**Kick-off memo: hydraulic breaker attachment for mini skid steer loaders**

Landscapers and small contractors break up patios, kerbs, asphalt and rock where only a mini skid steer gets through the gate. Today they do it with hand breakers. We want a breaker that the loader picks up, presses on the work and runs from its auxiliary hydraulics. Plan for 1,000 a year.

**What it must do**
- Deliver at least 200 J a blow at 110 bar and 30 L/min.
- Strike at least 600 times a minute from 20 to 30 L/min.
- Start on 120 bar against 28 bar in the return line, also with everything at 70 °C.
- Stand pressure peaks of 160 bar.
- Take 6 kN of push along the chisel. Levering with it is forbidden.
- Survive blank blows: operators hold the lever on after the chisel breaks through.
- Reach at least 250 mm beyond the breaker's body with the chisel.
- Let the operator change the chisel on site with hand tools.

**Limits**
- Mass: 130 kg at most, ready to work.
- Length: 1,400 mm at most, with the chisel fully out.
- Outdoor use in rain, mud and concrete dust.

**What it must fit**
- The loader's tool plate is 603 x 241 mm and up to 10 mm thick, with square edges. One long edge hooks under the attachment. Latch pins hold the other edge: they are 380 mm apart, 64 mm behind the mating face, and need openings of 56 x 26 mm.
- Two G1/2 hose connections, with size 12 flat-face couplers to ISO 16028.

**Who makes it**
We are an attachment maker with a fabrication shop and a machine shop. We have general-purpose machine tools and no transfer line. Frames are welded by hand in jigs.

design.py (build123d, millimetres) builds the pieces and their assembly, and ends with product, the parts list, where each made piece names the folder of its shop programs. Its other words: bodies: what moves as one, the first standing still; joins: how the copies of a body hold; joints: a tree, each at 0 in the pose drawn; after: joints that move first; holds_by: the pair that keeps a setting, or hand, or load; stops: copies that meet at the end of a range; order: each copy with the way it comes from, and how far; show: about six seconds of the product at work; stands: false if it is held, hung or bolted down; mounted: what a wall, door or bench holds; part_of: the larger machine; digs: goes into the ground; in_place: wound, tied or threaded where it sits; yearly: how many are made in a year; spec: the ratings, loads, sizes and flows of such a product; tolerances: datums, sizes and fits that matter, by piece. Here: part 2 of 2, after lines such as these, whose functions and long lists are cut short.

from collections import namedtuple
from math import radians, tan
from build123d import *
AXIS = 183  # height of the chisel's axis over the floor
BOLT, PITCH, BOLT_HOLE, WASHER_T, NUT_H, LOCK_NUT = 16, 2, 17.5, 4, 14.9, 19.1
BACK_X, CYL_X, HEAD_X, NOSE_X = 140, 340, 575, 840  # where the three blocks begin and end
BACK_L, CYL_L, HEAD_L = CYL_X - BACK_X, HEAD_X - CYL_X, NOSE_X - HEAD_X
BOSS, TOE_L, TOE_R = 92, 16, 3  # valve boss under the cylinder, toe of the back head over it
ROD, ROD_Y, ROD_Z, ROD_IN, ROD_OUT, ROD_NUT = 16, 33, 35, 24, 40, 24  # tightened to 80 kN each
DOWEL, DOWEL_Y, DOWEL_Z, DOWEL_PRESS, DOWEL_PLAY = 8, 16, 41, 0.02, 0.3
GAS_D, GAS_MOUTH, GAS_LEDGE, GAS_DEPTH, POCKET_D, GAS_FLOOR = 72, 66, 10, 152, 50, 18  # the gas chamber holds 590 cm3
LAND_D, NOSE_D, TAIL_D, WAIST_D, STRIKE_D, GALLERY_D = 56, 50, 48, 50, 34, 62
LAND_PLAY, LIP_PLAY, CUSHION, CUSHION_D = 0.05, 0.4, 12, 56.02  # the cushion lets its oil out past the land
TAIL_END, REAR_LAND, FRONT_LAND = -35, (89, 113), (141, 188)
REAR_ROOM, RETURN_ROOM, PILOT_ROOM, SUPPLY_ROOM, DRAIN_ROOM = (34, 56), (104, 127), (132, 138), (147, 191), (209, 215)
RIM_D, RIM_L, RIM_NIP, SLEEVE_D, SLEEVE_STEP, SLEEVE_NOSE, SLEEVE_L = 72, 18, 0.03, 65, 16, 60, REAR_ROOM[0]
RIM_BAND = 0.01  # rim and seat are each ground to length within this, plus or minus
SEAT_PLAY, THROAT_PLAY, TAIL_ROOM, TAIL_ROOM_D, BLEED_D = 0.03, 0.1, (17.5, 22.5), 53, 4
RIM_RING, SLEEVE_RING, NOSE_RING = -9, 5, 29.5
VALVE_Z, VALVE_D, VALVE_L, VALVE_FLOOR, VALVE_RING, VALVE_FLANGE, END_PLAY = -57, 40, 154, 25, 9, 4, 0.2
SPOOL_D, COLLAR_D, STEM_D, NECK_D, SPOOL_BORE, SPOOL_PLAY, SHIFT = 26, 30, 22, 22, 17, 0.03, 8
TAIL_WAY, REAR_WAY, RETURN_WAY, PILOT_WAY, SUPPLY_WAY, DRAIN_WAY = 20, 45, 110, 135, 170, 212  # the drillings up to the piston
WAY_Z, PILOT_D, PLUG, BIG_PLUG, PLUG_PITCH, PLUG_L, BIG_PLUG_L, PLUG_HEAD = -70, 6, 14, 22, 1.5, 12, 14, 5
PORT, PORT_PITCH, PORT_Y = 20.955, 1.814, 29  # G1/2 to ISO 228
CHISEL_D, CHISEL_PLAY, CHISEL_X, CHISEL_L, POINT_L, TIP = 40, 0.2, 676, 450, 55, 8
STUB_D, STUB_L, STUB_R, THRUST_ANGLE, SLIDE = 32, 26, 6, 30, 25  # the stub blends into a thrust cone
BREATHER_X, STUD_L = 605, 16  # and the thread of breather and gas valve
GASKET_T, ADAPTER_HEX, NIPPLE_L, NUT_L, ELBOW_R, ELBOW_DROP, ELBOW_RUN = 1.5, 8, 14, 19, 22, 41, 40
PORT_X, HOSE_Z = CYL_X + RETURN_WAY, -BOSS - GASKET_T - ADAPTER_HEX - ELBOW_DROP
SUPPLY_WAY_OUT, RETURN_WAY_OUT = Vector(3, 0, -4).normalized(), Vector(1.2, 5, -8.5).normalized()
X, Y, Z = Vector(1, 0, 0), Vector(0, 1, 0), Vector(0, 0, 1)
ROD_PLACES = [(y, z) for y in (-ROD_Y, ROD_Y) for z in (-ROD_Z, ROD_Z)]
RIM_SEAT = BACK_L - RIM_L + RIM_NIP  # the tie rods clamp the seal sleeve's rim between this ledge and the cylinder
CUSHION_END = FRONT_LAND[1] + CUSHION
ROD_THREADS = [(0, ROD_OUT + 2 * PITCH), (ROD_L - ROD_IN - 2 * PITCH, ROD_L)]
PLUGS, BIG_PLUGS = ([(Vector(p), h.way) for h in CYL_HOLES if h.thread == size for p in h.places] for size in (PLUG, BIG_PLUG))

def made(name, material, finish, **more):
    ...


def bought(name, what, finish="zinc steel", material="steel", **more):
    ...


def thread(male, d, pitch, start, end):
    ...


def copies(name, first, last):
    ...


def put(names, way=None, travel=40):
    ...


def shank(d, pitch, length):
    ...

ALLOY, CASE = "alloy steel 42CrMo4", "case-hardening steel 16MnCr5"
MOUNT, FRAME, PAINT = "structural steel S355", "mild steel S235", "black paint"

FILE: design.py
STROKE, LIFT = FRONT_LAND[1] - PILOT_ROOM[1], REAR_LAND[0] - SLEEVE_L  # the piston turns back after STROKE, short of the sleeve
BLOW = [{"move": {"piston": -STROKE, "chisel": 0}, "seconds": 0.7}, {"move": {"spool": -SHIFT}, "seconds": 0.2},
        {"move": {"piston": 0}, "seconds": 0.2}, {"move": {"piston": 3, "chisel": SLIDE - 5, "spool": 0}, "seconds": 0.2},
        {"move": {"piston": 0, "chisel": 0}, "seconds": 0.6}]
SUPPLY_PORT, RETURN_PORT = ([PORT_X, y, AXIS - BOSS] for y in (-PORT_Y, PORT_Y))

REAR_CHAMBER = [CYL_X + REAR_WAY, 0, AXIS + LAND_D / 2]
LEDGE_R = (GAS_MOUTH + RIM_D) / 4

product = {
    "name": "Hydraulic breaker for a mini skid steer loader",
    "yearly": 1000,
    "part_of": "mini skid steer loader", "stands": False, "mounted": ["Mount plate-1", "Lip-1"], "digs": ["Chisel-1"],
    "pieces": {k: v for piece in [
        *[made(name, MOUNT, PAINT) for name in ("Mount plate", "Cheek", "Collar", "Lip", "Top rib", "Lug", "Gusset")],
        *[made(name, FRAME, PAINT) for name in ("Near side plate", "Far side plate", "Key", "Pad")],
        made("Back head", ALLOY, PAINT), made("Cylinder", CASE, PAINT),
        made("Front head", ALLOY, PAINT, threads=[thread(False, ROD, PITCH, (0, y, z), (ROD_IN + 4, y, z)) for y, z in ROD_PLACES]),
        made("Tie rod", ALLOY, "blackened steel", threads=[thread(True, ROD, PITCH, (x0, 0, 0), (x1, 0, 0)) for x0, x1 in ROD_THREADS]),
        *[made(name, CASE, "steel") for name in ("Piston", "Seal sleeve", "Spool", "Valve sleeve", "Valve bush")],
        *[made(name, ALLOY, "blackened steel") for name in ("Upper bush", "Lower bush", "Retainer pin")],
        made("Chisel", ALLOY, "#2a2d36 paint"),
        {"Front bolt": {"bought": "ISO4017 M16x50", "finish": "blackened steel"},
         "Cross bolt": {"bought": "ISO4017 M16x170", "finish": "blackened steel"},
         "Dowel": {"bought": "ISO2338 8x20"},
         "Gas O-ring": {"bought": "ORING 67x3", "material": "rubber NBR"},
         "Sleeve O-ring": {"bought": "ORING 60x3", "material": "rubber NBR"},
         "Oil O-ring": {"bought": "ORING 55x3", "material": "rubber NBR"},
         "Valve O-ring": {"bought": "ORING 35x3", "material": "rubber NBR"}},
        *[bought(name, "hardened washer EN 14399-6 17 x 30 x 4") for name in ("Washer", "Rod washer")],
        bought("Rod nut", "tall hexagon nut DIN 6330 M16, class 10", "blackened steel", threads=[thread(False, ROD, PITCH, (0, 0, 0), (0, 0, ROD_NUT))]),
        bought("Lock nut", "nylon-insert nut ISO 7040 M16, class 8", threads=[thread(False, BOLT, PITCH, (0, 0, 0), (0, 0, NUT_H))]),
        bought("Bush pin", "slotted spring pin ISO 8752 10 x 90", "blackened steel", "spring steel"),
        bought("Lock pin", "slotted spring pin ISO 8752 8 x 90", "blackened steel", "spring steel"),
        bought("Tail seal", "polyurethane gas seal for hydraulic breakers 48 x 56 x 6", "blue plastic", "TPU"),
        bought("Step seal", "PTFE step seal on an NBR O-ring, 48 x 58.7 x 4.2, for 15 m/s", "black rubber", "rubber NBR"),
        bought("Nose seal", "polyurethane U-cup rod seal 50 x 58 x 6", "blue plastic", "TPU"),
        bought("Wiper", "polyurethane wiper seal 50 x 58 x 5", "blue plastic", "TPU"),
        bought("Port seal", "copper sealing washer DIN 7603 21 x 26 x 1.5", "copper", "copper"),
        bought("Gas valve seal", "copper sealing washer DIN 7603 14 x 20 x 1.5", "copper", "copper"),
        *[bought(name, f"socket plug ISO 9974-4 M{size}x1.5, 400 bar", threads=shank(size, PLUG_PITCH, length))
          for name, size, length in (("Plug", PLUG, PLUG_L), ("Big plug", BIG_PLUG, BIG_PLUG_L))],
        *[bought(name, f"profile sealing ring DIN 3869 for M{size}x1.5", "black rubber", "rubber NBR")
          for name, size in (("Plug seal", PLUG), ("Big plug seal", BIG_PLUG))],
        bought("Gas valve", "nitrogen charging valve M14x1.5 with cover", threads=shank(PLUG, PLUG_PITCH, STUD_L)),
        bought("Breather", "air check valve M14x1.5", threads=shank(PLUG, PLUG_PITCH, STUD_L)),
        bought("Grease nipple", "grease nipple DIN 71412 M10x1", threads=shank(10, 1, 6)),
        bought("Adapter", "hydraulic adapter G1/2 x G1/2, 60 degree cone", threads=shank(PORT, PORT_PITCH, NIPPLE_L) + [
            thread(True, PORT, PORT_PITCH, (0, 0, ADAPTER_HEX), (0, 0, ADAPTER_HEX + NIPPLE_L))]),
        bought("Elbow", "90 degree hose fitting G1/2 with swivel nut and ferrule",
               threads=[thread(False, PORT, PORT_PITCH, (0, 0, -2), (0, 0, -NIPPLE_L))]),
        *[bought(name, "compact wire-braid hydraulic hose DN12, 275 bar, bend radius 90, with spiral guard", "#3d414b plastic", "rubber NBR")
          for name in ("Supply hose", "Return hose")],
        bought("Male coupler", "flat-face plug ISO 16028 size 12 with hose ferrule"),
        bought("Female coupler", "flat-face socket ISO 16028 size 12 with hose ferrule")] for k, v in piece.items()},
    "bodies": {"frame": ["Mount plate-1"], "piston": ["Piston-1"], "spool": ["Spool-1"], "chisel": ["Chisel-1"]},
    "joins": [  # the welds are MIG fillets, drawn without their beads
        *[["Mount plate-1", c, "weld"] for c in ("Lip-1", "Top rib-1", *copies("Cheek", 1, 2), *copies("Collar", 1, 2),
                                                 *copies("Lug", 1, 2), *copies("Gusset", 1, 4))],
        *[[c, f"{d}-{i}", "weld"] for i, side in ((1, "Near side plate-1"), (2, "Far side plate-1"))
          for c, d in (("Lip-1", "Cheek"), ("Top rib-1", "Lug"), (f"Gusset-{2 * i - 1}", "Lug"), (f"Gusset-{2 * i}", "Lug"),
                       (side, "Lug"), (side, "Key"), (side, "Pad"))],
        *[[c, "Front head-1", "press"] for c in ("Upper bush-1", "Lower bush-1", "Bush pin-1", "Bush pin-2", "Lock pin-1")],
        *[[c, "Cylinder-1", "press"] for c in copies("Dowel", 1, 2)],
        # the glue is a thread locker that a spanner undoes
        *[[c, "Front head-1", "glue"] for c in copies("Front bolt", 1, 8) + copies("Tie rod", 1, 4)],
        ["Elbow-1", "Supply hose-1", "crimp"], ["Male coupler-1", "Supply hose-1", "crimp"],
        ["Elbow-2", "Return hose-1", "crimp"], ["Female coupler-1", "Return hose-1", "crimp"]],
    "joints": [
        {"name": "chisel", "type": "slide", "on": "frame", "moves": "chisel", "at": [NOSE_X, 0, AXIS], "axis": [1, 0, 0],
         "range": [0, SLIDE], "holds_by": "load"},
        {"name": "piston", "type": "slide", "on": "frame", "moves": "piston", "at": [PORT_X, 0, AXIS], "axis": [1, 0, 0],
         "range": [-LIFT, CUSHION], "after": {"chisel": SLIDE}, "holds_by": "load"},
        {"name": "spool", "type": "slide", "on": "frame", "moves": "spool", "at": [PORT_X, 0, AXIS + VALVE_Z],
         "axis": [1, 0, 0], "range": [-SHIFT, 0], "holds_by": "load"}],
    "stops": [{"joint": joint, "at": end, "between": [a, b]} for joint, end, a, b in [
        ("chisel", 0, "Chisel-1", "Upper bush-1"), ("chisel", SLIDE, "Chisel-1", "Retainer pin-1"),
        ("piston", -LIFT, "Piston-1", "Seal sleeve-1"), ("piston", CUSHION, "Piston-1", "Cylinder-1"),
        ("spool", -SHIFT, "Spool-1", "Valve sleeve-1"), ("spool", 0, "Spool-1", "Valve bush-1")]],
    "order": [
        {"group": "near side", "steps": [put("Near side plate-1"), put(["Key-1", "Pad-1"], Y)]},
        {"group": "far side", "steps": [put("Far side plate-1"), put(["Key-2", "Pad-2"], -Y)]},
        {"group": "welded frame", "steps": [
            put("Mount plate-1"), put("Lip-1", -X, 120), put("Cheek-1", -Y), put("Cheek-2", Y), put(copies("Collar", 1, 2), Z),
            put(copies("Lug", 1, 2), X, 120), put("Top rib-1", Z, 60), put(copies("Gusset", 1, 4), X, 180),
            # both sides are bolted to a dummy cell while they are welded to the lugs, which sets the keys in line
            put("@near side", X, 160), put("@far side", X, 160)]},
        # rod seals and wiper are folded to go into their grooves
        {"group": "sleeve", "steps": [put("Seal sleeve-1"), put("Step seal-2", X), put("Step seal-1", -X), put("Tail seal-1", -X),
                                      put("Gas O-ring-1", -X), put("Sleeve O-ring-1", X), put("Oil O-ring-1", X)]},
        {"group": "valve", "steps": [put("Valve sleeve-1"), put("Valve O-ring-1", -X), put("Spool-1", X, 130), put("Valve bush-1", X)]},
        {"group": "cylinder", "steps": [
            put("Cylinder-1"), put("Nose seal-1", X), put("Wiper-1", X), put("Dowel-1", -X), put("Dowel-2", X),
            *[put(f"{name}-{i}", -way) for i, (p, way) in enumerate(PLUGS, 1) for name in ("Plug seal", "Plug")],
            put(copies("Big plug seal", 1, 2), -Z), put(copies("Big plug", 1, 2), -Z)]},
        # piston, spool and chisel slide freely, so the cell stays on its stand and the frame is hoisted over it
        put("Front head-1"), put("Upper bush-1", X, 160), put("Lower bush-1", X, 60), put(copies("Bush pin", 1, 2), Z, 110),

        put([*copies("Grease nipple", 1, 2), "Breather-1"], -Z), put(copies("Tie rod", 1, 4), -X), put("@cylinder", -X, 500),
        put("Piston-1", -X, 600), put("@sleeve", -X, 290), put("@valve", -X, 180),
        put("Back head-1", -X, 260), put(copies("Rod washer", 1, 4), -X, 50), put(copies("Rod nut", 1, 4), -X, 50),
        put("Gas valve seal-1", -X), put("Gas valve-1", -X), put(copies("Port seal", 1, 2), -Z), put(copies("Adapter", 1, 2), -Z),
        put("Chisel-1", X, 180), put("Retainer pin-1", Z, 110), put("Lock pin-1", -Y, 110),
        # the side plates spring aside for the cell, and the bolts (class 8.8) draw them in
        put("@welded frame", Z, 260),
        put(copies("Washer", 1, 4) + copies("Washer", 9, 10), -Y), put(copies("Washer", 5, 8) + copies("Washer", 11, 12), Y),
        put(copies("Front bolt", 1, 4), -Y, 60), put(copies("Front bolt", 5, 8), Y, 60),
        put("Cross bolt-1", -Y, 190), put("Cross bolt-2", Y, 190), put("Lock nut-1", Y), put("Lock nut-2", -Y),
        # elbow and coupler are crimped to each hose on the bench, before it is screwed on and wound round
        put(copies("Elbow", 1, 2), -Z),
        {"put": ["Supply hose-1"], "in_place": "wound"}, {"put": ["Return hose-1"], "in_place": "wound"},
        put("Male coupler-1", SUPPLY_WAY_OUT), put("Female coupler-1", RETURN_WAY_OUT)],
    "show": BLOW * 3,
    "tolerances": {
        "Seal sleeve": {"datums": [[0, 0, LEDGE_R], [-RIM_L / 4, 0, (RIM_D - SEAT_PLAY) / 2]],
                        "features": [{"at": [-RIM_L, 0, LEDGE_R], "place": RIM_BAND}]},
        "Back head": {"datums": [[BACK_L, 0, DOWEL_Z], [BACK_L + RIM_RING, 0, RIM_D / 2]],
                      "features": [{"at": [RIM_SEAT, 0, LEDGE_R], "place": RIM_BAND}]},
        "Cylinder": {"features": [{"at": [(SUPPLY_ROOM[1] + CUSHION_END) / 2, 0, CUSHION_D / 2], "size": "H6"}]}},
    "spec": {
        "size": [1230, 630, None], "grams": 115000, "mates": [["Cylinder-1", "G1/2"]],
        "loads": [{"in": "Cylinder-1", "bar": 160}, {"in": "Back head-1", "bar": 35},
                  {"on": "Chisel-1", "newtons": 6000, "way": [-1, 0, 0], "at": [CHISEL_X + CHISEL_L, 0, AXIS]}],
        "flows": [
            {"of": "oil", "bar": 120, "in": SUPPLY_PORT, "out": REAR_CHAMBER, "open": {"spool": -SHIFT}, "shut": {"spool": 0}},
            {"of": "oil", "bar": 28, "in": REAR_CHAMBER, "out": RETURN_PORT, "open": {"spool": 0}, "shut": {"spool": -SHIFT}},
            {"of": "oil", "bar": 120, "in": SUPPLY_PORT, "out": RETURN_PORT, "open": {"chisel": SLIDE, "piston": CUSHION}, "shut": {"piston": 0}}]},
}
